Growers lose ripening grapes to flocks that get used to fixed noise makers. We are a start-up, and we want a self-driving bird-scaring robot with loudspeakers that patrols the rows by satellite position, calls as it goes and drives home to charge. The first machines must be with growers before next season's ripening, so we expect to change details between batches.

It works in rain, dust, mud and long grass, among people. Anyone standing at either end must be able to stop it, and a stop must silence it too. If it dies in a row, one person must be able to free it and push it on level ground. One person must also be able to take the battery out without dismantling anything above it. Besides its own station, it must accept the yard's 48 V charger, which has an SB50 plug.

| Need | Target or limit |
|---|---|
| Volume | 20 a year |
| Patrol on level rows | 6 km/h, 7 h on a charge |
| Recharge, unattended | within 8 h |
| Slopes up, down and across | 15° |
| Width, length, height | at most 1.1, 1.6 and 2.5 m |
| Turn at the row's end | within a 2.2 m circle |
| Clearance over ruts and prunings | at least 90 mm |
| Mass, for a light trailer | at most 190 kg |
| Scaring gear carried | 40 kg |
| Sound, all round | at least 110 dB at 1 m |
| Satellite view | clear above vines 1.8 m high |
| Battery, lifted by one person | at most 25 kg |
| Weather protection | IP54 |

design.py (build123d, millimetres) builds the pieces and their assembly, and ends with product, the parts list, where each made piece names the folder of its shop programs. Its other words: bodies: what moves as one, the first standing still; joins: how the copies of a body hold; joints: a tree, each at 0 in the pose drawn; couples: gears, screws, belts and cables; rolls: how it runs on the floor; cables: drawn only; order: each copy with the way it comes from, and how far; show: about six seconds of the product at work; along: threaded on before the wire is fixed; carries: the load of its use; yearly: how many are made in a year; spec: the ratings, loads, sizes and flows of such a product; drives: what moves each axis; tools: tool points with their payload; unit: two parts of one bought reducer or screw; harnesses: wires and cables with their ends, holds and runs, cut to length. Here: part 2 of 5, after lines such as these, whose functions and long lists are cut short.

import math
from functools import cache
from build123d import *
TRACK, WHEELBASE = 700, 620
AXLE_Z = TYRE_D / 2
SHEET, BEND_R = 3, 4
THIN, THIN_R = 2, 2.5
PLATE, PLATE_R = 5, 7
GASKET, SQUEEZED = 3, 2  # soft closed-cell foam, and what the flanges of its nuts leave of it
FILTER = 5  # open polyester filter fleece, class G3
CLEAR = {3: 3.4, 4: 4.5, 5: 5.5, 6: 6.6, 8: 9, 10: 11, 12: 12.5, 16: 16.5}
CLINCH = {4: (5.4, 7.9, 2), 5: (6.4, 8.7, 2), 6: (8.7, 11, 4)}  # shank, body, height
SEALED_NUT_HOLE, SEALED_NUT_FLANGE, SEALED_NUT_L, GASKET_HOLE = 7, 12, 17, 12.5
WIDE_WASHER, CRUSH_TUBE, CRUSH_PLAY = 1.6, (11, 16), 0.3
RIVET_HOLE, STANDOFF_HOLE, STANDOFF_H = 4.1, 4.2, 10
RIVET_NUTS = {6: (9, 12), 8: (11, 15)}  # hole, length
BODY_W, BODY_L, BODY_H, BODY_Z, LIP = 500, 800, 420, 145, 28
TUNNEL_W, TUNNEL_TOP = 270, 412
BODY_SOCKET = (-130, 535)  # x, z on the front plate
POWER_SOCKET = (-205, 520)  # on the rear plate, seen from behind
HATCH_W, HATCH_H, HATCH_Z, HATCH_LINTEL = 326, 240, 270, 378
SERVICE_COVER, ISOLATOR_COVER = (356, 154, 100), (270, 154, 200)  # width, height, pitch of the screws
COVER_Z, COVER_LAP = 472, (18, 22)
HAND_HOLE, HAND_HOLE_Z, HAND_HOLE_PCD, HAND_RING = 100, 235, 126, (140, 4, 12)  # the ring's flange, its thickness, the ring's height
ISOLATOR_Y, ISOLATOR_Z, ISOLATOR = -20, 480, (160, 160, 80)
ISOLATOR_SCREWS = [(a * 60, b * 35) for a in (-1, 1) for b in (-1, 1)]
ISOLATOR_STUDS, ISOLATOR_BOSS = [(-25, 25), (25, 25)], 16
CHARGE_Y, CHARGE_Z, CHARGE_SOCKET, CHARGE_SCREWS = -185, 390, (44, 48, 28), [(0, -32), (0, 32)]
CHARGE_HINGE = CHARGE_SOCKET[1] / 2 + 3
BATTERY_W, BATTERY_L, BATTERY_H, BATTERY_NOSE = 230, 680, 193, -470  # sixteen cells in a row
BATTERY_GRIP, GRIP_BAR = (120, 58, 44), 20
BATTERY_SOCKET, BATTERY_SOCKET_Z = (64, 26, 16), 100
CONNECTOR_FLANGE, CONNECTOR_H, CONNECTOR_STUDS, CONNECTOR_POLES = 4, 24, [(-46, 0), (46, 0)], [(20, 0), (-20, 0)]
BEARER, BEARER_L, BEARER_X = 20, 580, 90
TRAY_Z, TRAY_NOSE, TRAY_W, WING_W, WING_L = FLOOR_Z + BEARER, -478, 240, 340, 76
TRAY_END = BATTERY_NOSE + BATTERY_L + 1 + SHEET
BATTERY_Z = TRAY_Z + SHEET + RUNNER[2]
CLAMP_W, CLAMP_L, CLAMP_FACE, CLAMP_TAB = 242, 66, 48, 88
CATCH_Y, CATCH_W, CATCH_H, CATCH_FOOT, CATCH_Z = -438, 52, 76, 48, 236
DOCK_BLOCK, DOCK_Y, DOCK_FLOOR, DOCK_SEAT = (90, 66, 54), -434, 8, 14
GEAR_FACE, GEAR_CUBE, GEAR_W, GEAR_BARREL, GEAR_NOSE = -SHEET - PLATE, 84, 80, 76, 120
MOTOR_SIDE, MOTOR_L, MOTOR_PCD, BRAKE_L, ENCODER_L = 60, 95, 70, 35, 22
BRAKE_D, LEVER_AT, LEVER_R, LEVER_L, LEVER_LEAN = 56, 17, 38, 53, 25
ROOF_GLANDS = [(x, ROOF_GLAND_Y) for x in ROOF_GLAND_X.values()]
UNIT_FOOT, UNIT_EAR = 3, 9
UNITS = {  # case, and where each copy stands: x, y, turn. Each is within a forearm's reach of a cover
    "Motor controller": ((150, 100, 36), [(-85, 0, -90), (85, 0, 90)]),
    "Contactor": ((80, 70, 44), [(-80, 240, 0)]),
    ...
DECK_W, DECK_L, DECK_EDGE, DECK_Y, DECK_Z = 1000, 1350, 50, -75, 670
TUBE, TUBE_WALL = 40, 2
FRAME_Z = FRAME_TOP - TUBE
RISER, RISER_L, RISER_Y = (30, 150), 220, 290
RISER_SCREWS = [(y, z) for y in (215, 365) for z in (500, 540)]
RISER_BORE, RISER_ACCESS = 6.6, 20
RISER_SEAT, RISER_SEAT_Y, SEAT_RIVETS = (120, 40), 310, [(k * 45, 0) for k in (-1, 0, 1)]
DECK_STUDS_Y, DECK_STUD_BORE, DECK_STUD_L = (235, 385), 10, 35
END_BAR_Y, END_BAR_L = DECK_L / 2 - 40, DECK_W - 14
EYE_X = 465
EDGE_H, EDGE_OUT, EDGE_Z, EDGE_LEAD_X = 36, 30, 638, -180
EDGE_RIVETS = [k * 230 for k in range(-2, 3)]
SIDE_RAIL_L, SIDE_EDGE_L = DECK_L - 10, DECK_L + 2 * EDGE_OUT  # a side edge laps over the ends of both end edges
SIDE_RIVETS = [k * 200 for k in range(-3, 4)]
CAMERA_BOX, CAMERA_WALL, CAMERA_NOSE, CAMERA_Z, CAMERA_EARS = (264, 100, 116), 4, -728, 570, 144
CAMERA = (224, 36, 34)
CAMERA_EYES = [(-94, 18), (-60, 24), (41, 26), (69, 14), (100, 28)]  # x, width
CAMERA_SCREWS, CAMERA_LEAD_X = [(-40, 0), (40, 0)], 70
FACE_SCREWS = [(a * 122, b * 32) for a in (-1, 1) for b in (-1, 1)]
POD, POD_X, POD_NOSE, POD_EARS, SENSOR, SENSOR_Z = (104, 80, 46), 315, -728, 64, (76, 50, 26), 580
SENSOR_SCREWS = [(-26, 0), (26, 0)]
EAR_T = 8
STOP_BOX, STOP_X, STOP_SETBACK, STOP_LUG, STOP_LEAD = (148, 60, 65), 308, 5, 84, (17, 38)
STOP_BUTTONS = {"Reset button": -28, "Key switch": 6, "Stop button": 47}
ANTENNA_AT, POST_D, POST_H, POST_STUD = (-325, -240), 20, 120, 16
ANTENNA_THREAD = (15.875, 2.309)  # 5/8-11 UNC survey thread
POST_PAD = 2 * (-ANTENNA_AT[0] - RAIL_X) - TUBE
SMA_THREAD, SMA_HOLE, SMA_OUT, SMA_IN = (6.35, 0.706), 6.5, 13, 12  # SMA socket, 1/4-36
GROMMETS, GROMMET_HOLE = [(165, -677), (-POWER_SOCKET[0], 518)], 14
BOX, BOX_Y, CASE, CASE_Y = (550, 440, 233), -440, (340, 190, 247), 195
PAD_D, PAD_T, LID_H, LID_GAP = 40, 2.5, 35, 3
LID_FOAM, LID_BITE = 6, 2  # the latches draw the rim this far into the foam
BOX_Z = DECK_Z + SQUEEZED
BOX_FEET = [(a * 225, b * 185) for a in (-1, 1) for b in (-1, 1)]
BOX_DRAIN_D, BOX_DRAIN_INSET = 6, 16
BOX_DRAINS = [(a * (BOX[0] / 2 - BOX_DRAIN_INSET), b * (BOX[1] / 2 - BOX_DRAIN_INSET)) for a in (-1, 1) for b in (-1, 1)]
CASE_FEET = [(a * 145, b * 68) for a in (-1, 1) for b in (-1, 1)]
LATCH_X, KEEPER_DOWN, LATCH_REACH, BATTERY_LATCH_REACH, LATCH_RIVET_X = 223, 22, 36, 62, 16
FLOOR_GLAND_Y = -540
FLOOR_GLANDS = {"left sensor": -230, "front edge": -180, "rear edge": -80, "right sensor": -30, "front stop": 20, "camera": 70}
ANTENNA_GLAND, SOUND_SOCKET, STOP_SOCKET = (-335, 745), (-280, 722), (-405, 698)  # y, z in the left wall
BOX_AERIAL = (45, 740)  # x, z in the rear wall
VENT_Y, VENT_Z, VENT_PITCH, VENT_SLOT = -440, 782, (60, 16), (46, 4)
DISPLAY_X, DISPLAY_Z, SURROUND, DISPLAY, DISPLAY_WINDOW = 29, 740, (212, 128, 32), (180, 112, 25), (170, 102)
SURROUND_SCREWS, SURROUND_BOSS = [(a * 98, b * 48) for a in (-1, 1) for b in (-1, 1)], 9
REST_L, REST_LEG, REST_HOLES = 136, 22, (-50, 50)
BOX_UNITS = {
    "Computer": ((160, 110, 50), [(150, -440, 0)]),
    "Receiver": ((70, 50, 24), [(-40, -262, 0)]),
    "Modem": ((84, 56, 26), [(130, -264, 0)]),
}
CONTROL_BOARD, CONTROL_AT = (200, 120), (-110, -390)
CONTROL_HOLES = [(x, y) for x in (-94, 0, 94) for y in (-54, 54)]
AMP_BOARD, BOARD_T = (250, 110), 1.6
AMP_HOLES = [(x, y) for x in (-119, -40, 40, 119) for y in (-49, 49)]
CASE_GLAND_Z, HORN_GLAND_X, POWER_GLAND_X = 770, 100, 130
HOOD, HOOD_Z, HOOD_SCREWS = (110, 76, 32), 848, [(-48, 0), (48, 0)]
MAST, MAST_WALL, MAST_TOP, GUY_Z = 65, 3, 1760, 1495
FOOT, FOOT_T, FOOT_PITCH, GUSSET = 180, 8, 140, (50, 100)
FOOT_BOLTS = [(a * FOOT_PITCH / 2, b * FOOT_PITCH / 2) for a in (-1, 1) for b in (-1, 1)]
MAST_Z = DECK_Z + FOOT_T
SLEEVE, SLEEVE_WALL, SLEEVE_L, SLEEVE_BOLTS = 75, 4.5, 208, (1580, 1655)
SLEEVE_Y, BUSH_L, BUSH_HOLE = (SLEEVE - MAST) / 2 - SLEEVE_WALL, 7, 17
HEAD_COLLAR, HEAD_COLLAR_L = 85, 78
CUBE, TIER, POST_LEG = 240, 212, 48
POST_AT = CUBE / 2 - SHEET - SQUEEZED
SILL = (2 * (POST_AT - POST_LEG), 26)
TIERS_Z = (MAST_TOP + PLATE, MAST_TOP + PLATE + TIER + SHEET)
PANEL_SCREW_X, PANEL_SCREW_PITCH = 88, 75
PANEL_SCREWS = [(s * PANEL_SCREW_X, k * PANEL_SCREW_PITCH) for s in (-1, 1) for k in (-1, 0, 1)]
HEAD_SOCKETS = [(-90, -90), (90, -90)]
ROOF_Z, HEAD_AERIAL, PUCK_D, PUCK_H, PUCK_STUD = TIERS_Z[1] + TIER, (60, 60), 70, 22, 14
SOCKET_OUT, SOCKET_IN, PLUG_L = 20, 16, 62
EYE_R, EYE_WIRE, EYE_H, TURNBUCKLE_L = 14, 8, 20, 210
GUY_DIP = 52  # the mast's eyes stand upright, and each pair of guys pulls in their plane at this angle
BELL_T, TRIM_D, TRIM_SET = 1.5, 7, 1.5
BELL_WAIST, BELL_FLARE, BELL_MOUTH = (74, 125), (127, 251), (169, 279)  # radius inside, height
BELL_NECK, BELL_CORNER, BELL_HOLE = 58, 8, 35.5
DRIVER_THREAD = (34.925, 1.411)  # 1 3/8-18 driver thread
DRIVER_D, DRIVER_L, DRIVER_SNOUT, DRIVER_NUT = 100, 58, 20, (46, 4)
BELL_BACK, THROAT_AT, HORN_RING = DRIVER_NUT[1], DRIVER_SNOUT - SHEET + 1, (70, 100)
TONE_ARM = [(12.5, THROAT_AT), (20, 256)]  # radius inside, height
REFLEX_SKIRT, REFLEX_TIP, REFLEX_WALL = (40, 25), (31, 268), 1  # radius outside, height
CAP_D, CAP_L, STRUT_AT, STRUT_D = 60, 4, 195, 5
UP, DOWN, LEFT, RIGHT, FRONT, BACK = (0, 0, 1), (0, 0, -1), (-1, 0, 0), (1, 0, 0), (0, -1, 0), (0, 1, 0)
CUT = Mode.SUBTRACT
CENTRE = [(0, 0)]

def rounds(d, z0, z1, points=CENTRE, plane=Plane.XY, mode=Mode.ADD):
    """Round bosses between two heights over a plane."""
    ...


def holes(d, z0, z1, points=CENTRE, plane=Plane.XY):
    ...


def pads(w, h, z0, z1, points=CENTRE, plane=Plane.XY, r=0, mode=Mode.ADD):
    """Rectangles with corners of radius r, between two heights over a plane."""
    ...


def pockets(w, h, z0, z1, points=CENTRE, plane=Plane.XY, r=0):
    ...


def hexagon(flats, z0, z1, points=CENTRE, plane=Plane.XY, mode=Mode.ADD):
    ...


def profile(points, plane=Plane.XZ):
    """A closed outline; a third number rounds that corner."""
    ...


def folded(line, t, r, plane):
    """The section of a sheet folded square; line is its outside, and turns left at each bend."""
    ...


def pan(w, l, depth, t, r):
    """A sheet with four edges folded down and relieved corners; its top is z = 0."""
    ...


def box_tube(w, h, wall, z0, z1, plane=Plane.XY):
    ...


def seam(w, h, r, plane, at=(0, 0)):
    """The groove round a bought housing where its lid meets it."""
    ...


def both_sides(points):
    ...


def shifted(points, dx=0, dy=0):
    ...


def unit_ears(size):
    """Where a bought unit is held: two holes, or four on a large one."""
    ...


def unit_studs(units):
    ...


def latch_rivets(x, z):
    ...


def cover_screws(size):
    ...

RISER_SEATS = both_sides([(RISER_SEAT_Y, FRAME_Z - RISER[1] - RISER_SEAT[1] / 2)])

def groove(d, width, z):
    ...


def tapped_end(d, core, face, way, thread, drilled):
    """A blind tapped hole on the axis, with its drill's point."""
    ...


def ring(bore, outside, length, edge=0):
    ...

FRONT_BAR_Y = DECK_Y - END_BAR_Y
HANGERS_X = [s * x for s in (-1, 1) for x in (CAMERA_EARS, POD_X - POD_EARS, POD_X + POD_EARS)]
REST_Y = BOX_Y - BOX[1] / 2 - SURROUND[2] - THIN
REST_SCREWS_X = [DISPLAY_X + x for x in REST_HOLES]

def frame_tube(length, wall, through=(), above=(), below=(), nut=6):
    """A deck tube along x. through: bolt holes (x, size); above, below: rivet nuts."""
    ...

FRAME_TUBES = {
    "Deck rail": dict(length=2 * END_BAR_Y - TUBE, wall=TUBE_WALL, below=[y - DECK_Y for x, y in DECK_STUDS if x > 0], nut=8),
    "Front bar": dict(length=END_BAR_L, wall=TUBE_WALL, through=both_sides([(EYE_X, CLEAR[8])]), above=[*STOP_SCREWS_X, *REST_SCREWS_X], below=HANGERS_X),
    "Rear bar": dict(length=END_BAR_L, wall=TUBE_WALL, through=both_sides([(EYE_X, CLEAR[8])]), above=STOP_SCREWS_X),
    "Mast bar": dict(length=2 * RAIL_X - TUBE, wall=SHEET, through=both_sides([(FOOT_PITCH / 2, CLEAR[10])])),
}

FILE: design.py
@cache
def make_rear_bar():
    return frame_tube(**FRAME_TUBES["Rear bar"])


@cache
def make_mast_bar():
    return frame_tube(**FRAME_TUBES["Mast bar"])


@cache
def make_bar_spacer():
    """Keeps an eye bolt from crushing the tube"""
    return ring(*CRUSH_TUBE, TUBE - 2 * TUBE_WALL - CRUSH_PLAY)


RISER_Z = FRAME_Z - RISER[1] / 2
RISER_HOLES = shifted(RISER_SCREWS, -RISER_Y, -RISER_Z)
RISER_STUDS = [(0, y - RISER_Y) for y in DECK_STUDS_Y]


@cache
def make_riser_a():
    """Its -x wall stands on a seat and is bolted to the body; a deck rail lies on its top. Tools reach screws and nuts through the opposite walls."""
    with BuildPart() as riser:
        box_tube(*RISER, SHEET, -RISER_L / 2, RISER_L / 2, Plane.XZ)
        holes(RISER_BORE, -RISER[0], 0, RISER_HOLES, Plane.YZ)
        holes(RISER_ACCESS, 0, RISER[0], RISER_HOLES, Plane.YZ)
        holes(DECK_STUD_BORE, 0, RISER[1], RISER_STUDS)
        holes(RISER_ACCESS, -RISER[1], 0, RISER_STUDS)
    return riser.part


@cache
def make_riser_b():
    other_hand = make_riser_a()
    with BuildPart() as riser:
        mirror(other_hand, Plane.YZ)
    return riser.part


@cache
def make_riser_seat():
    with BuildPart() as seat:
        pads(*RISER_SEAT, 0, PLATE, r=3)
        holes(RIVET_HOLE, 0, PLATE, SEAT_RIVETS)
    return seat.part


def hanger_ears(span, top, depth):
    """Two ears under the front bar, on a housing whose back is z = 0 and whose y points up."""
    pads(2 * span + 24, EAR_T, 0, depth + 14, [(0, top - EAR_T / 2)])
    holes(CLEAR[6], -top, EAR_T - top, both_sides([(span, depth)]), Plane.XZ)


@cache
def make_camera_housing():
    """Open to the front; the origin is on its back, behind the camera's middle."""
    w, h, depth = CAMERA_BOX
    top, seat = FRAME_Z - CAMERA_Z, depth - CAMERA[2]
    middle = [(0, top - h / 2)]
    with BuildPart() as housing:
        pads(w, h, 0, depth, middle, r=8)
        pockets(w - 2 * CAMERA_WALL, h - 2 * CAMERA_WALL, CAMERA_WALL, depth, middle, r=4)
        hanger_ears(CAMERA_EARS, top, CAMERA_NOSE + depth - FRONT_BAR_Y)
        pads(14, 16, 0, depth, FACE_SCREWS, r=3)
        holes(5, depth - 10, depth, FACE_SCREWS)
        rounds(18, 0, seat, CAMERA_SCREWS)
        for x, y in CAMERA_SCREWS:
            revolve(profile([(x, 0), (x + 5, 0), (x + 5, seat - 6), (x + CLEAR[4] / 2, seat - 6), (x + CLEAR[4] / 2, seat), (x, seat)]), Axis((x, y, 0), UP), mode=CUT)
        holes(CLEAR[12], 0, CAMERA_WALL, [(CAMERA_LEAD_X, 0)])
        holes(28, THIN, CAMERA_WALL, [(CAMERA_LEAD_X, 0)])
        holes(4, h - top - CAMERA_WALL, h - top, both_sides([(w / 2 - 30, 12)]), Plane.XZ)  # drains
    return housing.part


@cache
def make_camera_face():
    with BuildPart() as face:
        pads(CAMERA_BOX[0], CAMERA_BOX[1], 0, CAMERA_WALL, [(0, FRAME_Z - CAMERA_Z - CAMERA_BOX[1] / 2)], r=8)
        pads(CAMERA_BOX[0] - 16, 52, CAMERA_WALL, 2 * CAMERA_WALL, r=18)
        chamfer(face.edges().group_by(Axis.Z)[-1], 2)
        for x, width in CAMERA_EYES:
            pockets(width, 16, 0, 2 * CAMERA_WALL, [(x, 0)], r=6)
        holes(CLEAR[4], 0, CAMERA_WALL, FACE_SCREWS)
    return face.part


@cache
def make_camera():
    with BuildPart() as camera:
        pads(*CAMERA[:2], 0, CAMERA[2], r=10)
        for x, width in CAMERA_EYES:
            pads(width - 5, 14, CAMERA[2], CAMERA[2] + 6, [(x, 0)], r=4)
        holes(4, 0, 9, CAMERA_SCREWS)
    return camera.part


@cache
def make_sensor_pod():
    w, h, depth = POD
    top, seat = FRAME_Z - SENSOR_Z, depth - SENSOR[2]
    with BuildPart() as pod:
        pads(w, h, 0, depth, [(0, top - h / 2)], r=7)
        hanger_ears(POD_EARS, top, POD_NOSE + depth - FRONT_BAR_Y)
        pockets(SENSOR[0] + 1, SENSOR[1] + 1, seat, depth, r=5)
        holes(5, seat - 12, seat, SENSOR_SCREWS)
        holes(9, 0, seat)
    return pod.part


@cache
def make_range_sensor():
    with BuildPart() as sensor:
        pads(*SENSOR[:2], 0, SENSOR[2], r=5)
        holes(CLEAR[4], 0, SENSOR[2], SENSOR_SCREWS)
        holes(18, SENSOR[2] - 8, SENSOR[2])
    return sensor.part


@cache
def make_transducer():
    with BuildPart() as can:
        revolve(profile([(0, 0), (9, 0), (9, 11, 1.5), (0, 11)]))
    return can.part


EDGE_RAIL = [(-8, 0), (8, 0), (8, 3), (12, 3), (12, 5), (-12, 5), (-12, 3), (-8, 3)]


def rail_for_edge(length, rivets):
    with BuildPart() as rail:
        extrude(profile(EDGE_RAIL, Plane.YZ), length / 2, both=True)
        pockets(length, 12, 2, 5)
        holes(RIVET_HOLE, 0, 2, [(x, 0) for x in rivets])
    return rail.part


def contact_edge(length):
    half = EDGE_H / 2
    with BuildPart() as edge:
        extrude(profile([(-half, 0), (half, 0), (half, EDGE_OUT, 14), (-half, EDGE_OUT, 14)], Plane.YZ), length / 2, both=True)
        extrude(profile(EDGE_RAIL, Plane.YZ), length / 2, both=True, mode=CUT)
    return edge.part


@cache
def make_edge_rail():
    return rail_for_edge(DECK_W, EDGE_RIVETS)


@cache
def make_side_rail():
    return rail_for_edge(SIDE_RAIL_L, SIDE_RIVETS)


@cache
def make_safety_edge():
    return contact_edge(DECK_W)


@cache
def make_side_edge():
    return contact_edge(SIDE_EDGE_L)


@cache
def make_stop_station():
    """Lies on its side on the deck, the buttons toward -y."""
    w, l, h = STOP_BOX
    with BuildPart() as station:
        pads(w, h, -l / 2, l / 2, [(0, h / 2)], Plane.XZ, r=8)
        fillet(station.edges().group_by(Axis.Y)[0], 4)
        seam(w, h, 8, Plane.XZ.offset(l / 2 - 13), (0, h / 2))
        pads(2 * STOP_LUG + 18, 20, 0, 4, [(0, -STOP_SETBACK)], r=5)
        holes(CLEAR[6], 0, 4, both_sides([(STOP_LUG, -STOP_SETBACK)]))
        holes(22.3, l / 2 - 12, l / 2, [(x, h / 2) for x in STOP_BUTTONS.values()], Plane.XZ)  # 22.3 holes, IEC 60947-5-1
        holes(7, l / 2 - 5, l / 2, both_sides([(w / 2 - 10, 10), (w / 2 - 10, h - 10)]), Plane.XZ)
        holes(12, -w / 2, 8 - w / 2, [STOP_LEAD], Plane.YZ)
    return station.part


@cache
def make_stop_button():
    with BuildPart() as button:
        revolve(profile([(0, -12), (11, -12), (11, 0), (15, 0), (15, 10), (10, 10), (10, 18), (21, 18), (21, 30, 7), (0, 32)]))
    return button.part


@cache
def make_reset_button():
    with BuildPart() as button:
        revolve(profile([(0, -12), (11, -12), (11, 0), (14.5, 0), (14.5, 10, 2), (11, 10), (11, 12), (0, 12)]))
    return button.part


@cache
def make_key_switch():
    with BuildPart() as switch:
        revolve(profile([(0, -12), (11, -12), (11, 0), (14.5, 0), (14.5, 10, 2), (9, 10), (9, 18, 1), (0, 18)]))
        pockets(2, 9, 12, 18)
    return switch.part


@cache
def make_cable_boot():
    with BuildPart() as boot:
        revolve(profile([(0, -8), (6, -8), (6, 0), (9, 0), (9, 20, 4), (0, 20)]))
        hexagon(19, 0, 5)
    return boot.part


POST_OUTLINE = [(ANTENNA_THREAD[0] / 2 - 1.5, POST_H + POST_STUD), (ANTENNA_THREAD[0] / 2, POST_H + POST_STUD - 1.5), (ANTENNA_THREAD[0] / 2, POST_H), (POST_D / 2, POST_H)]
POST_RELIEF, POST_TAP, POST_DRILL = (12.6, 4), 20, 25


@cache
def make_antenna_post():
    with BuildPart() as post:
        revolve(profile([(0, POST_H + POST_STUD), *POST_OUTLINE, (POST_D / 2, 0), (0, 0)]))
        groove(*POST_RELIEF, POST_H)
        tapped_end(8, 6.8, 0, 1, POST_TAP, POST_DRILL)
    return post.part


@cache
def make_post_pad():
    """Carries the antenna post's moment to the deck rail"""
    with BuildPart() as pad:
        pads(POST_PAD, POST_PAD, 0, PLATE, r=5)
        holes(CLEAR[8], 0, PLATE)
    return pad.part


@cache
def make_antenna():
    with BuildPart() as dome:
        revolve(profile([(0, 0), (40, 0, 2), (40, 12), (34, 34, 14), (0, 36)]))
        holes(ANTENNA_THREAD[0], 0, POST_STUD + 3)
    return dome.part


# White box and black case. Each is a folded U between two welded walls; heights count from its underside


def lid_top(size):
    return size[2] + LID_FOAM - LID_BITE + THIN


def latch_height(size):
    return lid_top(size) - KEEPER_DOWN - LATCH_REACH


def flat_wall(width, height):
    corner = THIN + THIN_R
    extrude(profile([(-width / 2, 0, corner), (width / 2, 0, corner), (width / 2, height), (-width / 2, height)], Plane.XY), THIN, dir=UP)


def lift_off_lid(size, latches):
    w, l = (s + 2 * (LID_GAP + THIN) for s in size[:2])
    with BuildPart() as lid:
        pan(w, l, LID_H, THIN, THIN_R)
        holes(RIVET_HOLE, -l, l, [p for x in latches for p in latch_rivets(x, -KEEPER_DOWN)], Plane.XZ)
    return lid.part


def lid_gasket(size):
    with BuildPart() as gasket:
        pads(*(s + 2 * LID_GAP - 1 for s in size[:2]), 0, LID_FOAM, r=3)
        pockets(size[0] - 24, size[1] - 24, 0, LID_FOAM, r=3)
    return gasket.part


@cache
def make_box_shell():
    w, l, h = BOX
    floor = Plane(origin=(0, -BOX_Y, 0))
    screen = (DISPLAY_X, DISPLAY_Z - BOX_Z)
    with BuildPart() as shell:
        extrude(folded([(-l / 2, h), (-l / 2, 0), (l / 2, 0), (l / 2, h)], THIN, THIN_R, Plane.YZ), w / 2 - THIN, both=True)
        holes(CLEAR[5], 0, THIN, BOX_FEET)
        holes(BOX_DRAIN_D, 0, THIN, BOX_DRAINS)  # let out rain that passes the vents
        holes(CLEAR[12], 0, THIN, [(x, FLOOR_GLAND_Y) for x in FLOOR_GLANDS.values()], floor)
        holes(CLEAR[16], 0, THIN, [(BODY_SOCKET[0], FLOOR_GLAND_Y)], floor)
        holes(SMA_HOLE, -l, 0, shifted([BOX_AERIAL], 0, -BOX_Z), Plane.XZ)
        holes(4, 0, THIN, unit_studs(BOX_UNITS), floor)
        holes(STANDOFF_HOLE, 0, THIN, shifted(CONTROL_HOLES, *CONTROL_AT), floor)
        holes(RIVET_HOLE, -l, l, both_sides(latch_rivets(LATCH_X, latch_height(BOX))), Plane.XZ)
        holes(CLEAR[4], 0, l, shifted(SURROUND_SCREWS, *screen), Plane.XZ)
        holes(40, 0, l, [screen], Plane.XZ)
    return shell.part


@cache
def make_box_left_wall():
    """Seen from inside: x runs along the robot."""
    with BuildPart() as wall:
        flat_wall(*BOX[1:])
        holes(CLEAR[12], 0, THIN, shifted([ANTENNA_GLAND], -BOX_Y, -BOX_Z))
        holes(CLEAR[16], 0, THIN, shifted([SOUND_SOCKET, STOP_SOCKET], -BOX_Y, -BOX_Z))
        with BuildSketch():
            with Locations((VENT_Y - BOX_Y, VENT_Z - BOX_Z)), GridLocations(*VENT_PITCH, 5, 2):
                SlotOverall(*VENT_SLOT)
        extrude(amount=THIN, mode=CUT)
    return wall.part


@cache
def make_box_right_wall():
    with BuildPart() as wall:
        flat_wall(*BOX[1:])
    return wall.part


@cache
def make_mounting_pad():
    return ring(GASKET_HOLE, PAD_D, PAD_T)


@cache
def make_vent_filter():
    with BuildPart() as mat:
        pads(5 * VENT_PITCH[0] + 10, VENT_PITCH[1] + 24, 0, FILTER, r=4)
    return mat.part


@cache
def make_box_lid():
    return lift_off_lid(BOX, (-LATCH_X, LATCH_X))


@cache
def make_box_gasket():
    return lid_gasket(BOX)


@cache
def make_case_shell():
    w, l, h = CASE
    hood = (0, HOOD_Z - BOX_Z)
    with BuildPart() as shell:
        extrude(folded([(-w / 2, h), (-w / 2, 0), (w / 2, 0), (w / 2, h)], THIN, THIN_R, Plane.XZ), l / 2 - THIN, both=True)
        holes(CLEAR[5], 0, THIN, CASE_FEET)
        holes(STANDOFF_HOLE, 0, THIN, AMP_HOLES)
        holes(CLEAR[4], -w, w, shifted(HOOD_SCREWS, *hood), Plane.YZ)
        pockets(70, 4, -w, w, shifted([(0, 10 * k) for k in range(-1, 3)], *hood), Plane.YZ, r=2)
        holes(CLEAR[12], -w, 0, [(0, CASE_GLAND_Z - BOX_Z)], Plane.YZ)
    return shell.part


@cache
def make_case_front_wall():
    with BuildPart() as wall:
        flat_wall(CASE[0], CASE[2])
        holes(CLEAR[16], 0, THIN, both_sides([(HORN_GLAND_X, CASE_GLAND_Z - BOX_Z)]))
        holes(RIVET_HOLE, 0, THIN, both_sides(latch_rivets(HORN_GLAND_X, latch_height(CASE))))
    return wall.part


@cache
def make_case_rear_wall():
    with BuildPart() as wall:
        flat_wall(CASE[0], CASE[2])
        holes(CLEAR[16], 0, THIN, [(POWER_GLAND_X, CASE_GLAND_Z - BOX_Z)])
        holes(RIVET_HOLE, 0, THIN, both_sides(latch_rivets(HORN_GLAND_X, latch_height(CASE))))
    return wall.part


@cache
def make_case_lid():
    return lift_off_lid(CASE, (-HORN_GLAND_X, HORN_GLAND_X))


@cache
def make_case_gasket():
    return lid_gasket(CASE)


@cache
def make_case_filter():
    with BuildPart() as mat:
        pads(82, 48, 0, FILTER, [(0, 5)], r=4)
    return mat.part


@cache
def make_vent_hood():
    """Open below; y points up."""
    w, h, out = HOOD
    with BuildPart() as hood:
        extrude(profile([(-h / 2, 0), (h / 2, 0), (h / 2, out - 16), (h / 2 - 14, out), (-h / 2, out)], Plane.YZ), w / 2, both=True)
        extrude(profile([(-h / 2, 0), (h / 2 - 3, 0), (h / 2 - 3, out - 17), (h / 2 - 15, out - 3), (-h / 2, out - 3)], Plane.YZ), w / 2 - 14, both=True, mode=CUT)
        holes(5, 0, 11, HOOD_SCREWS)
    return hood.part


@cache
def make_display_surround():
    """Its four bosses stand on the box's wall, and set the squeeze of both seals."""
    with BuildPart() as surround:
        pads(*SURROUND[:2], SQUEEZED, SURROUND[2], r=5)
        chamfer(surround.edges().group_by(Axis.Z)[-1], 2)
        rounds(SURROUND_BOSS, 0, SQUEEZED, SURROUND_SCREWS)
        pockets(DISPLAY[0] + 1, DISPLAY[1] + 1, 0, DISPLAY[2] + 2 * SQUEEZED, r=2)
        pockets(*DISPLAY_WINDOW, 0, SURROUND[2], r=4)
        holes(5, 0, 11, SURROUND_SCREWS)
        holes(4, 0, SURROUND[1], both_sides([(DISPLAY[0] / 2 - 10, 8)]), Plane.XZ)  # drains
    return surround.part


@cache
def make_display():
    with BuildPart() as display:
        pads(*DISPLAY[:2], 0, DISPLAY[2], r=3)
        socket("USB-C", CENTRE, Plane.YX)
    return display.part


@cache
def make_display_gasket():
    """Seals display and surround to the box's wall"""
    with BuildPart() as gasket:
        pads(*SURROUND[:2], 0, GASKET, r=5)
        pockets(DISPLAY[0] - 12, DISPLAY[1] - 12, 0, GASKET, r=3)
        holes(SURROUND_BOSS + 0.5, 0, GASKET, SURROUND_SCREWS)
    return gasket.part


@cache
def make_display_seal():
    """Between the glass and the surround's lip"""
    with BuildPart() as seal:
        pads(*DISPLAY[:2], 0, GASKET, r=3)
        pockets(*DISPLAY_WINDOW, 0, GASKET, r=4)
    return seal.part


@cache
def make_display_rest():
    """Guards the display's foot. The origin is on the deck, at the back of its upright."""
    with BuildPart() as rest:
        extrude(folded([(-32, 0), (0, 0), (0, REST_LEG)], THIN, THIN_R, Plane.YZ), REST_L / 2, both=True)
        holes(CLEAR[6], 0, THIN, [(x, FRONT_BAR_Y - REST_Y - THIN) for x in REST_HOLES])
    return rest.part


def bare_board(size, screws):
    with BuildPart() as board:
        pads(*size, 0, BOARD_T)
        holes(3.2, 0, BOARD_T, screws)
    return board.part


@cache
def make_control_board():
    return bare_board(CONTROL_BOARD, CONTROL_HOLES)


@cache
def make_amplifier_board():
    return bare_board(AMP_BOARD, AMP_HOLES)


# Mast and head


@cache
def make_mast():
    with BuildPart() as mast:
        box_tube(MAST, MAST, MAST_WALL, 0, MAST_TOP - MAST_Z)
        holes(CLEAR[8], -MAST, MAST, [(0, GUY_Z - MAST_Z)], Plane.XZ)
        holes(CLEAR[10], -MAST, MAST, [(0, z - MAST_Z) for z in SLEEVE_BOLTS], Plane.XZ)
    return mast.part


@cache
def make_mast_spacer():
    return ring(*CRUSH_TUBE, MAST - 2 * MAST_WALL - CRUSH_PLAY)


@cache
def make_mast_foot():  # the backing plate is the same
    with BuildPart() as foot:
        pads(FOOT, FOOT, 0, FOOT_T, r=12)
        holes(CLEAR[10], 0, FOOT_T, FOOT_BOLTS)
        holes(30, 0, FOOT_T)
    return foot.part


@cache
def make_mast_gusset():
    w, h = GUSSET
    with BuildPart() as gusset:
        extrude(profile([(8, 0), (w, 0), (w, 10), (10, h), (0, h), (0, 8)], Plane.XY), PLATE, dir=UP)
    return gusset.part


@cache
def make_head_sleeve():
    """Drops over the mast with 1 mm of play; the bolts then draw its front wall tight against the mast."""
    with BuildPart() as sleeve:
        box_tube(SLEEVE, SLEEVE, SLEEVE_WALL, -SLEEVE_L, 0)
        for d, way in ((CLEAR[10], SLEEVE), (BUSH_HOLE, -SLEEVE)):
            holes(d, 0, way, [(0, z - MAST_TOP) for z in SLEEVE_BOLTS], Plane.XZ)
    return sleeve.part


@cache
def make_sleeve_bush():
    """Reaches through the sleeve's rear wall, from the nut to the mast"""
    return ring(*CRUSH_TUBE, BUSH_L)


@cache
def make_head_collar():
    with BuildPart() as collar:
        box_tube(HEAD_COLLAR, HEAD_COLLAR, SLEEVE_WALL, -HEAD_COLLAR_L, 0)
    return collar.part


@cache
def make_head_floor():
    with BuildPart() as floor:
        pads(CUBE, CUBE, 0, PLATE, r=4)
        holes(CLEAR[16], 0, PLATE, HEAD_SOCKETS)
        holes(SMA_HOLE, 0, PLATE, [HEAD_AERIAL])
        holes(8, 0, PLATE, [(0, 90)])  # drain
    return floor.part


@cache
def make_head_shelf():
    """Roof of the lower cube and floor of the upper."""
    with BuildPart() as shelf:
        with BuildSketch():
            RectangleRounded(CUBE, CUBE, 4)
            RectangleRounded(CUBE, CUBE, 4, rotation=45)
            Circle(85, mode=CUT)
        extrude(amount=SHEET)
    return shelf.part


@cache
def make_head_roof():
    with BuildPart() as roof:
        pads(CUBE, CUBE, 0, SHEET, r=4)
        holes(CLEAR[16], 0, SHEET)
    return roof.part


@cache
def make_satellite_antenna():
    """Lies on the head's roof, above the vines and below the horns' rims"""
    with BuildPart() as puck:
        revolve(profile([(0, -PUCK_STUD), (8, -PUCK_STUD), (8, 0), (PUCK_D / 2, 0), (PUCK_D / 2, 6), (PUCK_D / 2 - 5, PUCK_H, 8), (0, PUCK_H)]))
        socket("SMA", CENTRE, Plane.YX.offset(PUCK_STUD))
    return puck.part


POST_NUTS = [(POST_AT - PANEL_SCREW_X, TIER / 2 + k * PANEL_SCREW_PITCH) for k in (-1, 0, 1)]


@cache
def make_head_post():
    with BuildPart() as post:
        extrude(folded([(0, POST_LEG), (0, 0), (POST_LEG, 0)], SHEET, BEND_R, Plane.XY), TIER, dir=UP)
        holes(SEALED_NUT_HOLE, 0, SHEET, POST_NUTS, Plane.YZ)
        holes(SEALED_NUT_HOLE, -SHEET, 0, POST_NUTS, Plane.XZ)
    return post.part


@cache
def make_head_sill():
    """Two sills and two posts frame each window. They are seam-welded from inside, and leave a flat face for the gasket"""
    with BuildPart() as sill:
        pads(*SILL, 0, SHEET)
    return sill.part


@cache
def make_panel_gasket():
    with BuildPart() as gasket:
        pads(2 * PANEL_SCREW_X + 24, TIER - 10, 0, GASKET, r=6)
        pockets(2 * PANEL_SCREW_X - 24, TIER - 2 * SILL[1] + 6, 0, GASKET, r=4)
        holes(GASKET_HOLE, 0, GASKET, PANEL_SCREWS)
    return gasket.part


@cache
def make_horn_panel():
    with BuildPart() as panel:
        pads(CUBE - 2 * SHEET - 1, TIER - 2, -SHEET, 0, r=3)
        holes(BELL_HOLE, -SHEET, 0)
        holes(CLEAR[5], -SHEET, 0, PANEL_SCREWS)
    return panel.part


def bell_inside():
    """The inside of the bell, from the hole in its flat bottom to the mouth."""
    with BuildLine() as inside:
        bottom = Line((BELL_HOLE / 2, BELL_BACK + BELL_T), (BELL_NECK - BELL_CORNER, BELL_BACK + BELL_T))
        corner = JernArc(bottom @ 1, bottom % 1, BELL_CORNER, 87)
        neck = TangentArc(corner @ 1, BELL_WAIST, tangent=corner % 1)
        flare = TangentArc(neck @ 1, BELL_FLARE, tangent=neck % 1)
        TangentArc(flare @ 1, BELL_MOUTH, tangent=flare % 1)
    return inside.wire()


@cache
def make_horn_bell():
    """Bell and tone arm. It screws onto its driver by hand, after the panel is screwed to the head.

    Sound runs up the tone arm, back inside the cone and out through the bell, and its way widens all along.
    """
    (throat, start), (mouth, top) = TONE_ARM
    boss, thread = DRIVER_NUT[0] / 2 - 1, DRIVER_THREAD[0] / 2
    inside = bell_inside()
    with BuildPart() as bell:
        with BuildSketch(Plane.XZ):
            add(Face(inside.offset_2d(BELL_T, side=Side.RIGHT)))
        revolve()
        revolve(profile([(thread, BELL_BACK), (thread, start), *TONE_ARM, (mouth + REFLEX_WALL, top), (throat + BELL_T, start + 10), (boss, start + 2), (boss, BELL_BACK)]))
    return bell.part


@cache
def make_horn_ring():
    """Seals the horn to its panel, and keeps it from turning"""
    return ring(*HORN_RING, LID_FOAM)


@cache
def make_rim_trim():
    inside = bell_inside()
    lip = inside.order_edges()[-1]
    with BuildPart() as trim:
        with BuildSketch(Plane.XZ):
            with Locations(lip @ 1 - (lip % 1) * TRIM_SET + (lip % 1).cross(Vector(UP)) * BELL_T / 2):
                Circle(TRIM_D / 2)
            add(Face(inside.offset_2d(BELL_T, side=Side.RIGHT)), mode=CUT)
        revolve()
    return trim.part


@cache
def make_throat_nut():
    """Clamps the driver to its panel"""
    with BuildPart() as nut:
        hexagon(DRIVER_NUT[0], 0, DRIVER_NUT[1])
        holes(DRIVER_THREAD[0], 0, DRIVER_NUT[1])
    return nut.part


@cache
def make_reflex_cone():
    """Three struts carry it in the bell."""
    (skirt, low), (tip, top) = REFLEX_SKIRT, REFLEX_TIP
    bell = make_horn_bell()
    with BuildPart() as cone:
        for turn in (0, 120, 240):
            rounds(STRUT_D, 0, BELL_FLARE[0], [(0, STRUT_AT)], Plane.XZ.rotated((0, 0, turn)))
        revolve(profile([(0, low), REFLEX_SKIRT, REFLEX_TIP, (0, top)]))
        revolve(profile([(0, low), (skirt - REFLEX_WALL, low), (tip - REFLEX_WALL, top - REFLEX_WALL, 8), (0, top - REFLEX_WALL)]), mode=CUT)
        add(bell, mode=CUT)
    return cone.solids().sort_by(SortBy.VOLUME)[-1]


@cache
def make_reflector_cap():
    with BuildPart() as cap:
        revolve(profile([(0, 0), (CAP_D / 2, 0), (CAP_D / 2, CAP_L, 3), (0, CAP_L)]))
    return cap.part


DRIVER_TABS = [(-8, -30), (8, -30)]


@cache
def make_horn_driver():
    with BuildPart() as driver:
        revolve(profile([(0, -DRIVER_L), (DRIVER_D / 2, -DRIVER_L, 10), (DRIVER_D / 2, 0, 4), (DRIVER_THREAD[0] / 2, 0), (DRIVER_THREAD[0] / 2, DRIVER_SNOUT), (12.5, DRIVER_SNOUT), (10, -10), (0, -10)]))
        pads(4.8, 0.8, -DRIVER_L - 7, -DRIVER_L, DRIVER_TABS)
    return driver.part


def lifting_eye():
    rounds(20, 0, 6)
    with Locations(Plane.XZ * Pos(0, EYE_H)):
        Torus(EYE_R, EYE_WIRE / 2)


@cache
def make_eye_bolt(length):
    with BuildPart() as bolt:
        lifting_eye()
        rounds(8, -length, 0)
    return bolt.part


@cache
def make_eye_nut():
    with BuildPart() as nut:
        lifting_eye()
        rounds(20, -6, 0)
        holes(8, -6, 6)
    return nut.part


@cache
def make_turnbuckle():
    """The jaw's pin lies along y at the origin; the wire is swaged into the far end."""
    with BuildPart() as screw:
        pads(16, 42, -10, 10, [(0, 13)], Plane.XZ, r=7)
        pockets(20, 10, -10, 24)
        revolve(profile([(0, 30), (3, 30), (3, 52), (6.5, 60), (6.5, 150), (3, 158), (3, 172), (4.5, 174), (4.5, TURNBUCKLE_L), (0, TURNBUCKLE_L)]))
        hexagon(10, 46, 51)
        hexagon(10, 159, 164)
        holes(6, -10, 0, plane=Plane.XZ)
        holes(6.4, 0, 10, plane=Plane.XZ)
    return screw.part


# Bought electrical units

PLUGS = {"MR60": (19, 8), "Micro-Fit 2x4": (12.9, 6.9), "Micro-Fit 2x2": (6.9, 6.9), "Mini-Fit 2x2": (9.6, 9.6), "SB50": (35.5, 16), "USB-A": (16, 8), "USB-C": (12, 6.5), "RJ45": (13.5, 13), "SMA": (8, 8), "JST XH 3": (9.8, 5.7), "pluggable 5.08 2": (10.2, 15), "pluggable 5.08 4": (20.4, 15)}
PORT_Z, PORT_SUNK = 14, 2.5
PORTS = {  # the sockets of each unit: plug, the face that it is in, place along that face
    "Motor controller": {"motor a": ("MR60", FRONT, -58), "motor b": ("MR60", FRONT, 58), "encoder a": ("Micro-Fit 2x4", FRONT, -22), "encoder b": ("Micro-Fit 2x4", FRONT, 22), "can a": ("Micro-Fit 2x2", UP, -55), "can b": ("Micro-Fit 2x2", UP, 55)},
    "Fuse block": {"logic": ("ferrule", FRONT, -16), "sound": ("ferrule", FRONT, 10)},
    "Contactor": {"coil": ("Mini-Fit 2x2", UP, -22)},
    "Converter": {"in": ("pluggable 5.08 2", BACK, 0), "out": ("pluggable 5.08 4", FRONT, 0)},
    "Charge diode": {"socket": ("ferrule", BACK, -11), "dock": ("ferrule", BACK, 11)},
    "Computer": {"supply": ("Micro-Fit 2x2", UP, -60), "audio": ("JST XH 3", UP, -25), "camera": ("RJ45", FRONT, 10), "display": ("USB-C", FRONT, 50), "receiver": ("USB-A", BACK, -55), "modem": ("USB-A", BACK, 55)},
    "Receiver": {"data": ("USB-C", FRONT, 20), "aerial": ("SMA", UP, -20)},
    "Modem": {"data": ("USB-C", UP, 25), "aerial": ("SMA", UP, -25)},
}
TERMINALS = {  # M6 studs on top
    "Motor controller": {"plus": (0, 30), "minus": (0, -25)},
    "Contactor": {"in": (22, 18), "out": (22, -18)},
    "Fuse block": {"plus": (-16, 14), "minus": (16, -14)},
    "Main fuse": {"in": (30, 0), "out": (-30, 15), "charge": (-30, -15)},
    "Minus bar": {"left": (-60, 0), "charge": (-30, 0), "right": (0, 0), "block": (30, 0), "battery": (60, 0)},
    "Charge diode": {"plus": (10, 12), "minus": (10, -16)},
}
TERMINAL_H, LUG_T = 5, 1.2


def socket(plug, points, face):
    """A socket's mouth in a face, or the two wire entries of a screw terminal."""
    if plug == "ferrule":
        holes(6, -PORT_SUNK, 0, [(x + s * 5, y) for x, y in points for s in (-1, 1)], face)
    else:
        w, h = PLUGS[plug]
        pockets(w + 0.6, h + 0.6, -PORT_SUNK, 0, points, face)


def port_face(unit, port):
    (w, l, h), (_, out, x) = {**UNITS, **BOX_UNITS}[unit][0], PORTS[unit][port]
    return Plane(origin=(x, 0, h) if out == UP else (x, out[1] * l / 2, PORT_Z), x_dir=RIGHT, z_dir=out)


def terminal_studs(points, face):
    """M6 studs with their nuts, which leave room for two cable lugs."""
    rounds(6, 0, 11, points, face)
    hexagon(10, 2.5, 7.5, points, face)


@cache
def make_unit(name):
    size = w, l, h = {**UNITS, **BOX_UNITS}[name][0]
    with BuildPart() as unit:
        pads(w, l, 0, h, r=4)
        chamfer(unit.edges().group_by(Axis.Z)[-1], 1.5)
        pads(w + 2 * UNIT_EAR + 12, l - 8, 0, UNIT_FOOT, r=4)
        holes(CLEAR[4], 0, UNIT_FOOT, unit_ears(size))
        if name in ("Converter", "Computer"):
            pockets(4, l, h - 5, h, [(w / 2 - 10 - 8 * k, 0) for k in range(8)])
        for port, (plug, *_) in PORTS.get(name, {}).items():
            socket(plug, CENTRE, port_face(name, port))
        if name in TERMINALS:
            rounds(14, h, h + TERMINAL_H, TERMINALS[name].values())
            terminal_studs(TERMINALS[name].values(), Plane.XY.offset(h + TERMINAL_H))
    return unit.part

@cache
def make_battery():
    """It has a handle in each end of its top; the front one lies under the clamp"""
    w, l, depth = BATTERY_GRIP
    back = Plane(origin=(0, BATTERY_L, BATTERY_SOCKET_Z), x_dir=RIGHT, z_dir=BACK)
    with BuildPart() as battery:
        pads(BATTERY_W, BATTERY_L, 0, BATTERY_H, [(0, BATTERY_L / 2)], r=10)
        fillet(battery.edges().filter_by(Plane.XY), 5)
        pockets(w, 2 * l, BATTERY_H - depth, BATTERY_H, [(0, 0), (0, BATTERY_L)], r=8)
        rounds(GRIP_BAR, -w / 2, w / 2, [(y, BATTERY_H - 12) for y in (12, BATTERY_L - 12)], Plane.YZ)
        pockets(BATTERY_SOCKET[0] + 0.6, BATTERY_SOCKET[1] + 0.6, -BATTERY_SOCKET[2], 0, plane=back, r=6)
    return battery.part


@cache
def make_battery_connector():
    """The battery plugs itself in as it slides home. The tapered nose floats 3 mm each way, and is drawn fixed"""
    w, h, depth = BATTERY_SOCKET
    with BuildPart() as connector:
        pads(w, h, BATTERY_NOSE + BATTERY_L - depth - TRAY_END, 0, r=6)
        chamfer(connector.edges().group_by(Axis.Z)[0], 4)
        pads(110, 44, 0, CONNECTOR_FLANGE, r=6)
        pads(72, 34, CONNECTOR_FLANGE, CONNECTOR_H, r=4)
        terminal_studs(CONNECTOR_POLES, Plane.XY.offset(CONNECTOR_H))
        holes(CLEAR[4], 0, CONNECTOR_FLANGE, CONNECTOR_STUDS)
    return connector.part


ISOLATOR_KNOB = Plane(origin=(ISOLATOR[0] / 2, -10, 48), x_dir=UP, z_dir=RIGHT)
ISOLATOR_LAMP = (-17, -42)


@cache
def make_isolator():
    back = Plane(origin=(0, 0, -ISOLATOR_BOSS), x_dir=LEFT, z_dir=DOWN)
    with BuildPart() as isolator:
        pads(*ISOLATOR[:2], 0, ISOLATOR[2], r=10)
        fillet(isolator.edges().group_by(Axis.Z)[-1], 6)
        rounds(24, -ISOLATOR_BOSS, 0, ISOLATOR_STUDS)
        terminal_studs(ISOLATOR_STUDS, back)
        holes(5, 0, 12, ISOLATOR_SCREWS)
        seam(*ISOLATOR[:2], 10, Plane.XY.offset(20))
        holes(12, -10, 0, plane=ISOLATOR_KNOB)
        holes(8, -6, 0, [ISOLATOR_LAMP], ISOLATOR_KNOB)
    return isolator.part


@cache
def make_isolator_knob():
    with BuildPart() as knob:
        revolve(profile([(0, -10), (6, -10), (6, 0), (22, 0), (22, 6, 2), (0, 6)]))
        pads(54, 12, 6, 22, r=6)
    return knob.part


@cache
def make_isolator_lamp():
    with BuildPart() as lamp:
        revolve(profile([(0, -6), (4, -6), (4, 0), (6, 0), (6, 4, 3), (0, 4)]))
    return lamp.part


@cache
def make_charge_socket():
    with BuildPart() as housing:
        pads(46, 78, 0, 3, r=6)
        pads(*CHARGE_SOCKET[:2], 3, CHARGE_SOCKET[2], r=4)
        rounds(24, -6, 0)
        pads(6, 10, CHARGE_SOCKET[2] - 5, CHARGE_SOCKET[2] + 5, both_sides([(13, CHARGE_HINGE - 1)]))
        pockets(*CHARGE_SOCKET[:2], CHARGE_SOCKET[2], CHARGE_SOCKET[2] + 5)
        holes(3, -16, 16, [(CHARGE_HINGE, CHARGE_SOCKET[2] + 2)], Plane.YZ)
        socket("SB50", CENTRE, Plane.XY.offset(CHARGE_SOCKET[2]))
        holes(CLEAR[4], 0, 3, CHARGE_SCREWS)
    return housing.part


@cache
def make_charge_cap():
    """Hinged at its upper edge, and sprung shut."""
    with BuildPart() as cap:
        pads(*CHARGE_SOCKET[:2], 0, 4, r=4)
        pads(*PLUGS["SB50"], -2, 0)
        pads(10, 10, 1, 4, both_sides([(12, -25)]), r=3)
        pads(4, 8, 0, 4, both_sides([(7.5, CHARGE_HINGE - 2)]))
        for s in (-1, 1):
            rounds(3, s * 8, s * 16, [(CHARGE_HINGE, 2)], Plane.YZ)
    return cap.part


@cache
def make_socket():
    with BuildPart() as body:
        revolve(profile([(0, -SOCKET_IN), (8, -SOCKET_IN), (8, 0), (13, 0), (13, SOCKET_OUT - 8, 2), (8.5, SOCKET_OUT - 8), (8.5, SOCKET_OUT), (0, SOCKET_OUT)]))
    return body.part


@cache
def make_aerial_socket():
    with BuildPart() as jack:
        rounds(SMA_THREAD[0], 0, SMA_OUT)
        hexagon(11, -3, 0)
        rounds(4.5, -SMA_IN, 0)
    return jack.part


@cache
def make_aerial_nut():
    with BuildPart() as nut:
        hexagon(8, 0, 2)
        holes(SMA_THREAD[0], 0, 2)
    return nut.part


@cache
def make_plug():
    with BuildPart() as plug:
        revolve(profile([(0, 0), (8.5, 0), (8.5, -8), (12, -8), (12, 12), (11, 12), (11, PLUG_L, 4), (0, PLUG_L)]))
    return plug.part


# Bought hardware


def toggle_latch(reach, rise):
    """Base, lever and loop, shut past centre. The keeper's hook is at the origin, rise above the base; the base lies toward -y."""
    pads(44, 16, 0, 2, [(0, -reach)], r=3)
    pads(18, 26, 2, 12 + rise, [(0, -reach)], r=2)
    pads(22, reach + 6, 4 + rise, 7 + rise, [(0, 2 - reach / 2)], r=3)
    pockets(16, reach - 11, 4 + rise, 7 + rise, [(0, 7.5 - reach / 2)], r=1)
    holes(RIVET_HOLE, 0, 2, latch_rivets(0, -reach))


@cache
def make_lid_latch():
    rise = LID_GAP + THIN
    with BuildPart() as latch:
        toggle_latch(LATCH_REACH, rise)
        extrude(profile([(-9, -LATCH_REACH - 6), (-19, -LATCH_REACH - 36, 7), (19, -LATCH_REACH - 36, 7), (9, -LATCH_REACH - 6)], Plane.XY.offset(9 + rise)), 3, dir=UP)
    return latch.part


@cache
def make_battery_latch():
    with BuildPart() as latch:
        toggle_latch(BATTERY_LATCH_REACH, 0)
        pads(14, 50, 9, 12, [(0, -BATTERY_LATCH_REACH - 35)])
        pads(8, 12, 12, 17, [(0, -BATTERY_LATCH_REACH - 6)], r=2)  # safety catch
    return latch.part


@cache
def make_latch_grip():
    with BuildPart() as grip:
        pads(26, 50, 4, 26, [(0, -BATTERY_LATCH_REACH - 45)], r=8)
        fillet(grip.edges().group_by(Axis.Z)[-1], 5)
        pockets(14, 50, 9, 12, [(0, -BATTERY_LATCH_REACH - 35)])
    return grip.part


@cache
def make_keeper():
    with BuildPart() as keeper:
        pads(44, 16, 0, 2, r=3)
        extrude(profile([(-2, 2), (2, 2), (2, 7.5), (6, 7.5), (6, 10), (-2, 10, 3)], Plane.YZ), 6, both=True)
        holes(RIVET_HOLE, 0, 2, latch_rivets(0, 0))
    return keeper.part


@cache
def make_gland(d):
    flats, length = {12: (15, 22), 16: (19, 25)}[d]
    with BuildPart() as gland:
        revolve(profile([(0, -8), (d / 2, -8), (d / 2, 0), (0.4 * flats, 3.5), (0.4 * flats, 5.5), (0.56 * flats, 5.5), (0.56 * flats, length - 6), (0.4 * flats, length), (0, length)]))
        hexagon(flats, 0, 3.5)
        holes(0.55 * d, -8, length)
    return gland.part


@cache
def make_breather():
    with BuildPart() as vent:
        revolve(profile([(0, -10), (6, -10), (6, 0), (9, 0), (9, 7, 2), (0, 7)]))
    return vent.part


@cache
def make_grommet(wall):
    waist = GROMMET_HOLE / 2
    with BuildPart() as grommet:
        revolve(profile([(5, 2, 1), (waist + 2, 2, 1), (waist + 2, 0), (waist, 0), (waist, -wall), (waist + 0.6, -wall), (waist - 0.5, -wall - 3), (5, -wall - 3)]))
    return grommet.part


TIE_MOUNT_H = 6


@cache
def make_tie_mount():
    """The cable lies along x on its bridge."""
    with BuildPart() as mount:
        pads(20, 20, 0, 1.5, r=2)
        pads(12, 7, 1.5, TIE_MOUNT_H)
        pockets(6, 7, 1.5, 4.5)
    return mount.part


FLATS = {3: 5.5, 4: 7, 5: 8, 6: 10, 8: 13, 10: 16, 12: 18, 16: 24}


def shank(d, length):
    revolve(profile([(0, 0), (d / 2, 0), (d / 2, 0.5 - length), (d / 2 - 0.5, -length), (0, -length)]))


@cache
def make_button_screw(d, length):
    head, key = {3: (5.7, 2), 4: (7.6, 2.5), 5: (9.5, 3), 6: (10.5, 4)}[d]
    with BuildPart() as screw:
        revolve(profile([(0, 0), (head / 2, 0), (head / 2, 0.1 * d), (0.33 * head, 0.55 * d, 0.3 * d), (0, 0.55 * d)]))
        shank(d, length)
        hexagon(key, 0.22 * d, d, mode=CUT)
    return screw.part


@cache
def make_cap_screw(d, length):
    head, key = {4: (7, 3), 5: (8.5, 4), 6: (10, 5), 8: (13, 6)}[d]
    with BuildPart() as screw:
        revolve(profile([(0, 0), (head / 2, 0), (head / 2, d, d / 10), (0, d)]))
        shank(d, length)
        hexagon(key, 0.45 * d, d, mode=CUT)
    return screw.part


@cache
def make_sunk_screw(length):
    with BuildPart() as screw:
        revolve(profile([(0, 0), (4.5, 0), (2, -2.5), (0, -2.5)]))
        shank(4, length)
        hexagon(2.5, -1.8, 0, mode=CUT)
    return screw.part


@cache
def make_set_screw(d, length):
    with BuildPart() as screw:
        shank(d, length)
        hexagon(d / 2, -0.6 * d, 0, mode=CUT)
    return screw.part


@cache
def make_bolt(d, length):
    with BuildPart() as bolt:
        hexagon(FLATS[d], 0, {6: 4, 8: 5.3, 10: 6.4, 12: 7.5}[d])
        shank(d, length)
    return bolt.part


@cache
def make_lock_nut(d):
    metal, height = {4: (3.2, 5), 5: (4.7, 6.2), 6: (5.2, 7), 8: (6.8, 9.2), 10: (8.4, 11.4)}[d]
    with BuildPart() as nut:
        hexagon(FLATS[d], 0, metal)
        rounds(0.88 * FLATS[d], metal, height)
        holes(d, 0, height)
    return nut.part


@cache
def make_thin_nut(d):
    with BuildPart() as nut:
        hexagon(FLATS[d], 0, d / 2)
        holes(d, 0, d / 2)
    return nut.part


@cache
def make_wide_washer():
    return ring(6.4, 18, WIDE_WASHER)


@cache
def make_deck_washer():
    return ring(8.4, 16, WIDE_WASHER)


@cache
def make_clinch_nut(d):
    neck, body, height = CLINCH[d]
    with BuildPart() as nut:
        revolve(profile([(d / 2, -0.9), (neck / 2, -0.9), (neck / 2, 0), (body / 2, 0), (body / 2, height), (d / 2, height)]))
    return nut.part


@cache
def make_stud(d, length):
    with BuildPart() as stud:
        rounds(d, 0, length)
        chamfer(stud.edges().group_by(Axis.Z)[-1], 0.5)
    return stud.part


@cache
def make_standoff():
    return ring(3, STANDOFF_HOLE, STANDOFF_H)


def sunk_sleeve(bore, outside, length):
    with BuildPart() as sleeve:
        rounds(outside, -length, 0)
        holes(bore, -length, 0)
    return sleeve.part


@cache
def make_insert():
    return sunk_sleeve(4, 5, 8)


@cache
def make_rivet_nut(d):
    return sunk_sleeve(d, *RIVET_NUTS[d])


@cache
def make_sealed_nut():
    """A closed rivet nut. Its flange stands in the gasket, so that the screw clamps metal to metal."""
    neck, flange = SEALED_NUT_HOLE / 2, SEALED_NUT_FLANGE / 2
    with BuildPart() as nut:
        revolve(profile([(0, -SEALED_NUT_L), (neck, -SEALED_NUT_L), (neck, 0), (flange, 0), (flange, SQUEEZED), (0, SQUEEZED)]))
        holes(CLEAR[5], -4, SQUEEZED)
        holes(5, 2 - SEALED_NUT_L, 0)
    return nut.part


@cache
def make_rivet(grip):
    with BuildPart() as rivet:
        revolve(profile([(0, 2.4), (3.2, 2.4, 2.2), (3.5, 0), (2, 0), (2, -grip), (3.5, -grip), (3.2, -grip - 2.4, 2.2), (0, -grip - 2.4)]))
    return rivet.part


# Where the copies stand


def frame(origin, z=UP, x=None):
    return Plane(origin=origin, x_dir=x, z_dir=z).location


OVER = Rot(180, 0, 0)
UPRIGHT = Plane.XZ.location  # z toward the front, y up
GROUND = [Location()]


def on(frames, points=CENTRE, z=0):
    """A copy at each point of each frame."""
    return [f * Pos(x, y, z) for f in frames for x, y in points]


def under(frames, points=CENTRE, z=0):
    """The same, turned over."""
    return [f * OVER for f in on(frames, points, z)]


def fore_and_aft(y, place=Location()):
    """A place in front, and its twin half a turn about the point y."""
    return [Pos(0, y) * Rot(0, 0, turn) * place for turn in (0, 180)]


WHEELS = {"front left": (-1, -1), "front right": (1, -1), "rear right": (1, 1), "rear left": (-1, 1)}
AXLES = [frame((sx * BODY_W / 2, sy * WHEELBASE / 2, AXLE_Z), (sx, 0, 0), (0, -sy, 0)) for sx, sy in WHEELS.values()]
GEAR_AT = GEAR_FACE - GEAR_W / 2
MOTORS = [frame((sx * (BODY_W / 2 + GEAR_AT), sy * (WHEELBASE / 2 - GEAR_NOSE), AXLE_Z), (0, -sy, 0), UP) for sx, sy in WHEELS.values()]
BRAKES = [f * Pos(0, 0, MOTOR_L) * Rot(0, 0, -sx * sy * LEVER_LEAN) for f, (sx, sy) in zip(MOTORS, WHEELS.values())]
BODY_ENDS = fore_and_aft(0, Pos(0, -BODY_L / 2) * UPRIGHT)
BODY_SIDES = [frame((s * BODY_W / 2, 0, 0), (s, 0, 0), (0, s, 0)) for s in (-1, 1)]
ISOLATOR_COVER_AT = on(BODY_SIDES[:1], [(-ISOLATOR_Y, COVER_Z)])
ISOLATOR_AT = on(ISOLATOR_COVER_AT, [(0, ISOLATOR_Z - COVER_Z)], SQUEEZED + SHEET)
HAND_HOLES = on(BODY_SIDES, [(0, HAND_HOLE_Z)])
SEATS = on(BODY_SIDES, RISER_SEATS)
CHARGE_AT = on(BODY_SIDES[:1], [(-CHARGE_Y, CHARGE_Z)])
HATCH_AT = on(BODY_ENDS[1:], [(0, HATCH_Z)])
SERVICE_COVERS = on(BODY_SIDES[1:] + BODY_ENDS[1:], [(0, COVER_Z)])
COVER_NUTS = on(SERVICE_COVERS, cover_screws(SERVICE_COVER)), on(ISOLATOR_COVER_AT, cover_screws(ISOLATOR_COVER))
RUNNERS = on(GROUND, both_sides([(BEARER_X, TRAY_NOSE)]), TRAY_Z + SHEET)
CONNECTOR_AT = [frame((0, TRAY_END, BATTERY_Z + BATTERY_SOCKET_Z), BACK, LEFT)]
DOCK_AT = [Pos(0, DOCK_Y, TRAY_Z - DOCK_BLOCK[2])]
CATCHES = fore_and_aft(CATCH_Y, Pos(CLAMP_W / 2 - SHEET, 0, TRAY_Z + SHEET))
BATTERY_LATCHES = fore_and_aft(CATCH_Y, frame((CLAMP_W / 2, 0, CATCH_Z), RIGHT, FRONT))
BAR_Z = FRAME_Z + TUBE / 2
EDGES = fore_and_aft(DECK_Y, Pos(0, -DECK_L / 2, EDGE_Z) * UPRIGHT)
DECK_SIDES = [frame((s * DECK_W / 2, DECK_Y, EDGE_Z), (s, 0, 0), (0, s, 0)) for s in (-1, 1)]
STOPS = fore_and_aft(DECK_Y, Pos(STOP_X, STOP_SETBACK - END_BAR_Y, DECK_Z))
STOP_FACES = [f * Pos(0, -STOP_BOX[1] / 2, STOP_BOX[2] / 2) * UPRIGHT for f in STOPS]
STOP_LUGS = both_sides([(STOP_LUG, -STOP_SETBACK)])
CAMERA_AT = [Pos(0, CAMERA_NOSE + CAMERA_BOX[2], CAMERA_Z) * UPRIGHT]
CAMERA_SEAT = CAMERA_BOX[2] - CAMERA[2]
PODS = [Pos(s * POD_X, POD_NOSE + POD[2], SENSOR_Z) * UPRIGHT for s in (-1, 1)]
HANGERS = [(x, FRONT_BAR_Y) for x in HANGERS_X]
REST_SCREWS = [(x, FRONT_BAR_Y) for x in REST_SCREWS_X]
BOX_LEFT = [frame((-BOX[0] / 2, 0, 0), RIGHT, BACK)]
DISPLAY_AT = [Pos(DISPLAY_X, BOX_Y - BOX[1] / 2, DISPLAY_Z) * UPRIGHT]
CASE_ENDS = fore_and_aft(CASE_Y, Pos(0, -CASE[1] / 2) * UPRIGHT)
CASE_SIDES = fore_and_aft(CASE_Y, frame((-CASE[0] / 2, 0, 0), LEFT, FRONT))
HOODS = on(CASE_SIDES, [(0, HOOD_Z)])
LID_LATCHES = on(fore_and_aft(BOX_Y, Pos(0, -BOX[1] / 2) * UPRIGHT), both_sides([(LATCH_X, BOX_Z + lid_top(BOX) - KEEPER_DOWN)])) + on(CASE_ENDS, both_sides([(HORN_GLAND_X, BOX_Z + lid_top(CASE) - KEEPER_DOWN)]))
LID_KEEPERS = on(LID_LATCHES, z=LID_GAP + THIN)
BOARD_POSTS = shifted(CONTROL_HOLES, *CONTROL_AT) + shifted(AMP_HOLES, 0, CASE_Y)
BOARD_Z = BOX_Z + STANDOFF_H
SOCKETS = on(BODY_ENDS[:1], [BODY_SOCKET]) + under(BOX_LEFT, [STOP_SOCKET]) + under(GROUND, HEAD_SOCKETS, MAST_TOP) + under(BOX_LEFT, [SOUND_SOCKET]) + on(BODY_ENDS[1:], [POWER_SOCKET])
AERIALS = [(frame((BOX_AERIAL[0], BOX_Y + BOX[1] / 2, BOX_AERIAL[1]), BACK, RIGHT), THIN), (frame((*HEAD_AERIAL, MAST_TOP), DOWN, RIGHT), PLATE)]
SMALL_GLANDS = under(GROUND, ROOF_GLANDS, TUNNEL_TOP) + under(GROUND, [(x, FLOOR_GLAND_Y) for x in FLOOR_GLANDS.values()], BOX_Z) + under(BOX_LEFT, [ANTENNA_GLAND]) + on(CASE_SIDES[:1], [(0, CASE_GLAND_Z)])
LARGE_GLANDS = under(GROUND, [(BODY_SOCKET[0], FLOOR_GLAND_Y)], BOX_Z) + on(CASE_ENDS[:1], both_sides([(HORN_GLAND_X, CASE_GLAND_Z)])) + on(CASE_ENDS[1:], [(-POWER_GLAND_X, CASE_GLAND_Z)])
CUBE_SIDES = [Pos(0, 0, z) * Rot(0, 0, 45 * tier + 90 * k) for tier, z in enumerate(TIERS_Z) for k in range(4)]
HORNS = [f * Pos(0, -CUBE / 2, TIER / 2) * UPRIGHT for f in CUBE_SIDES]
GUY_FEET = [Vector(sx * EYE_X, DECK_Y + sy * END_BAR_Y, DECK_Z + EYE_H) for sx, sy in WHEELS.values()]
GUY_SEAT = Vector(0, EYE_R).rotate(Axis.X, -GUY_DIP)
GUY_TOPS = [Vector(sx * EYE_WIRE / 2, sy * (MAST / 2 + EYE_H + GUY_SEAT.Y) + 3 * (1 + sy), GUY_Z + GUY_SEAT.Z) for sx, sy in WHEELS.values()]
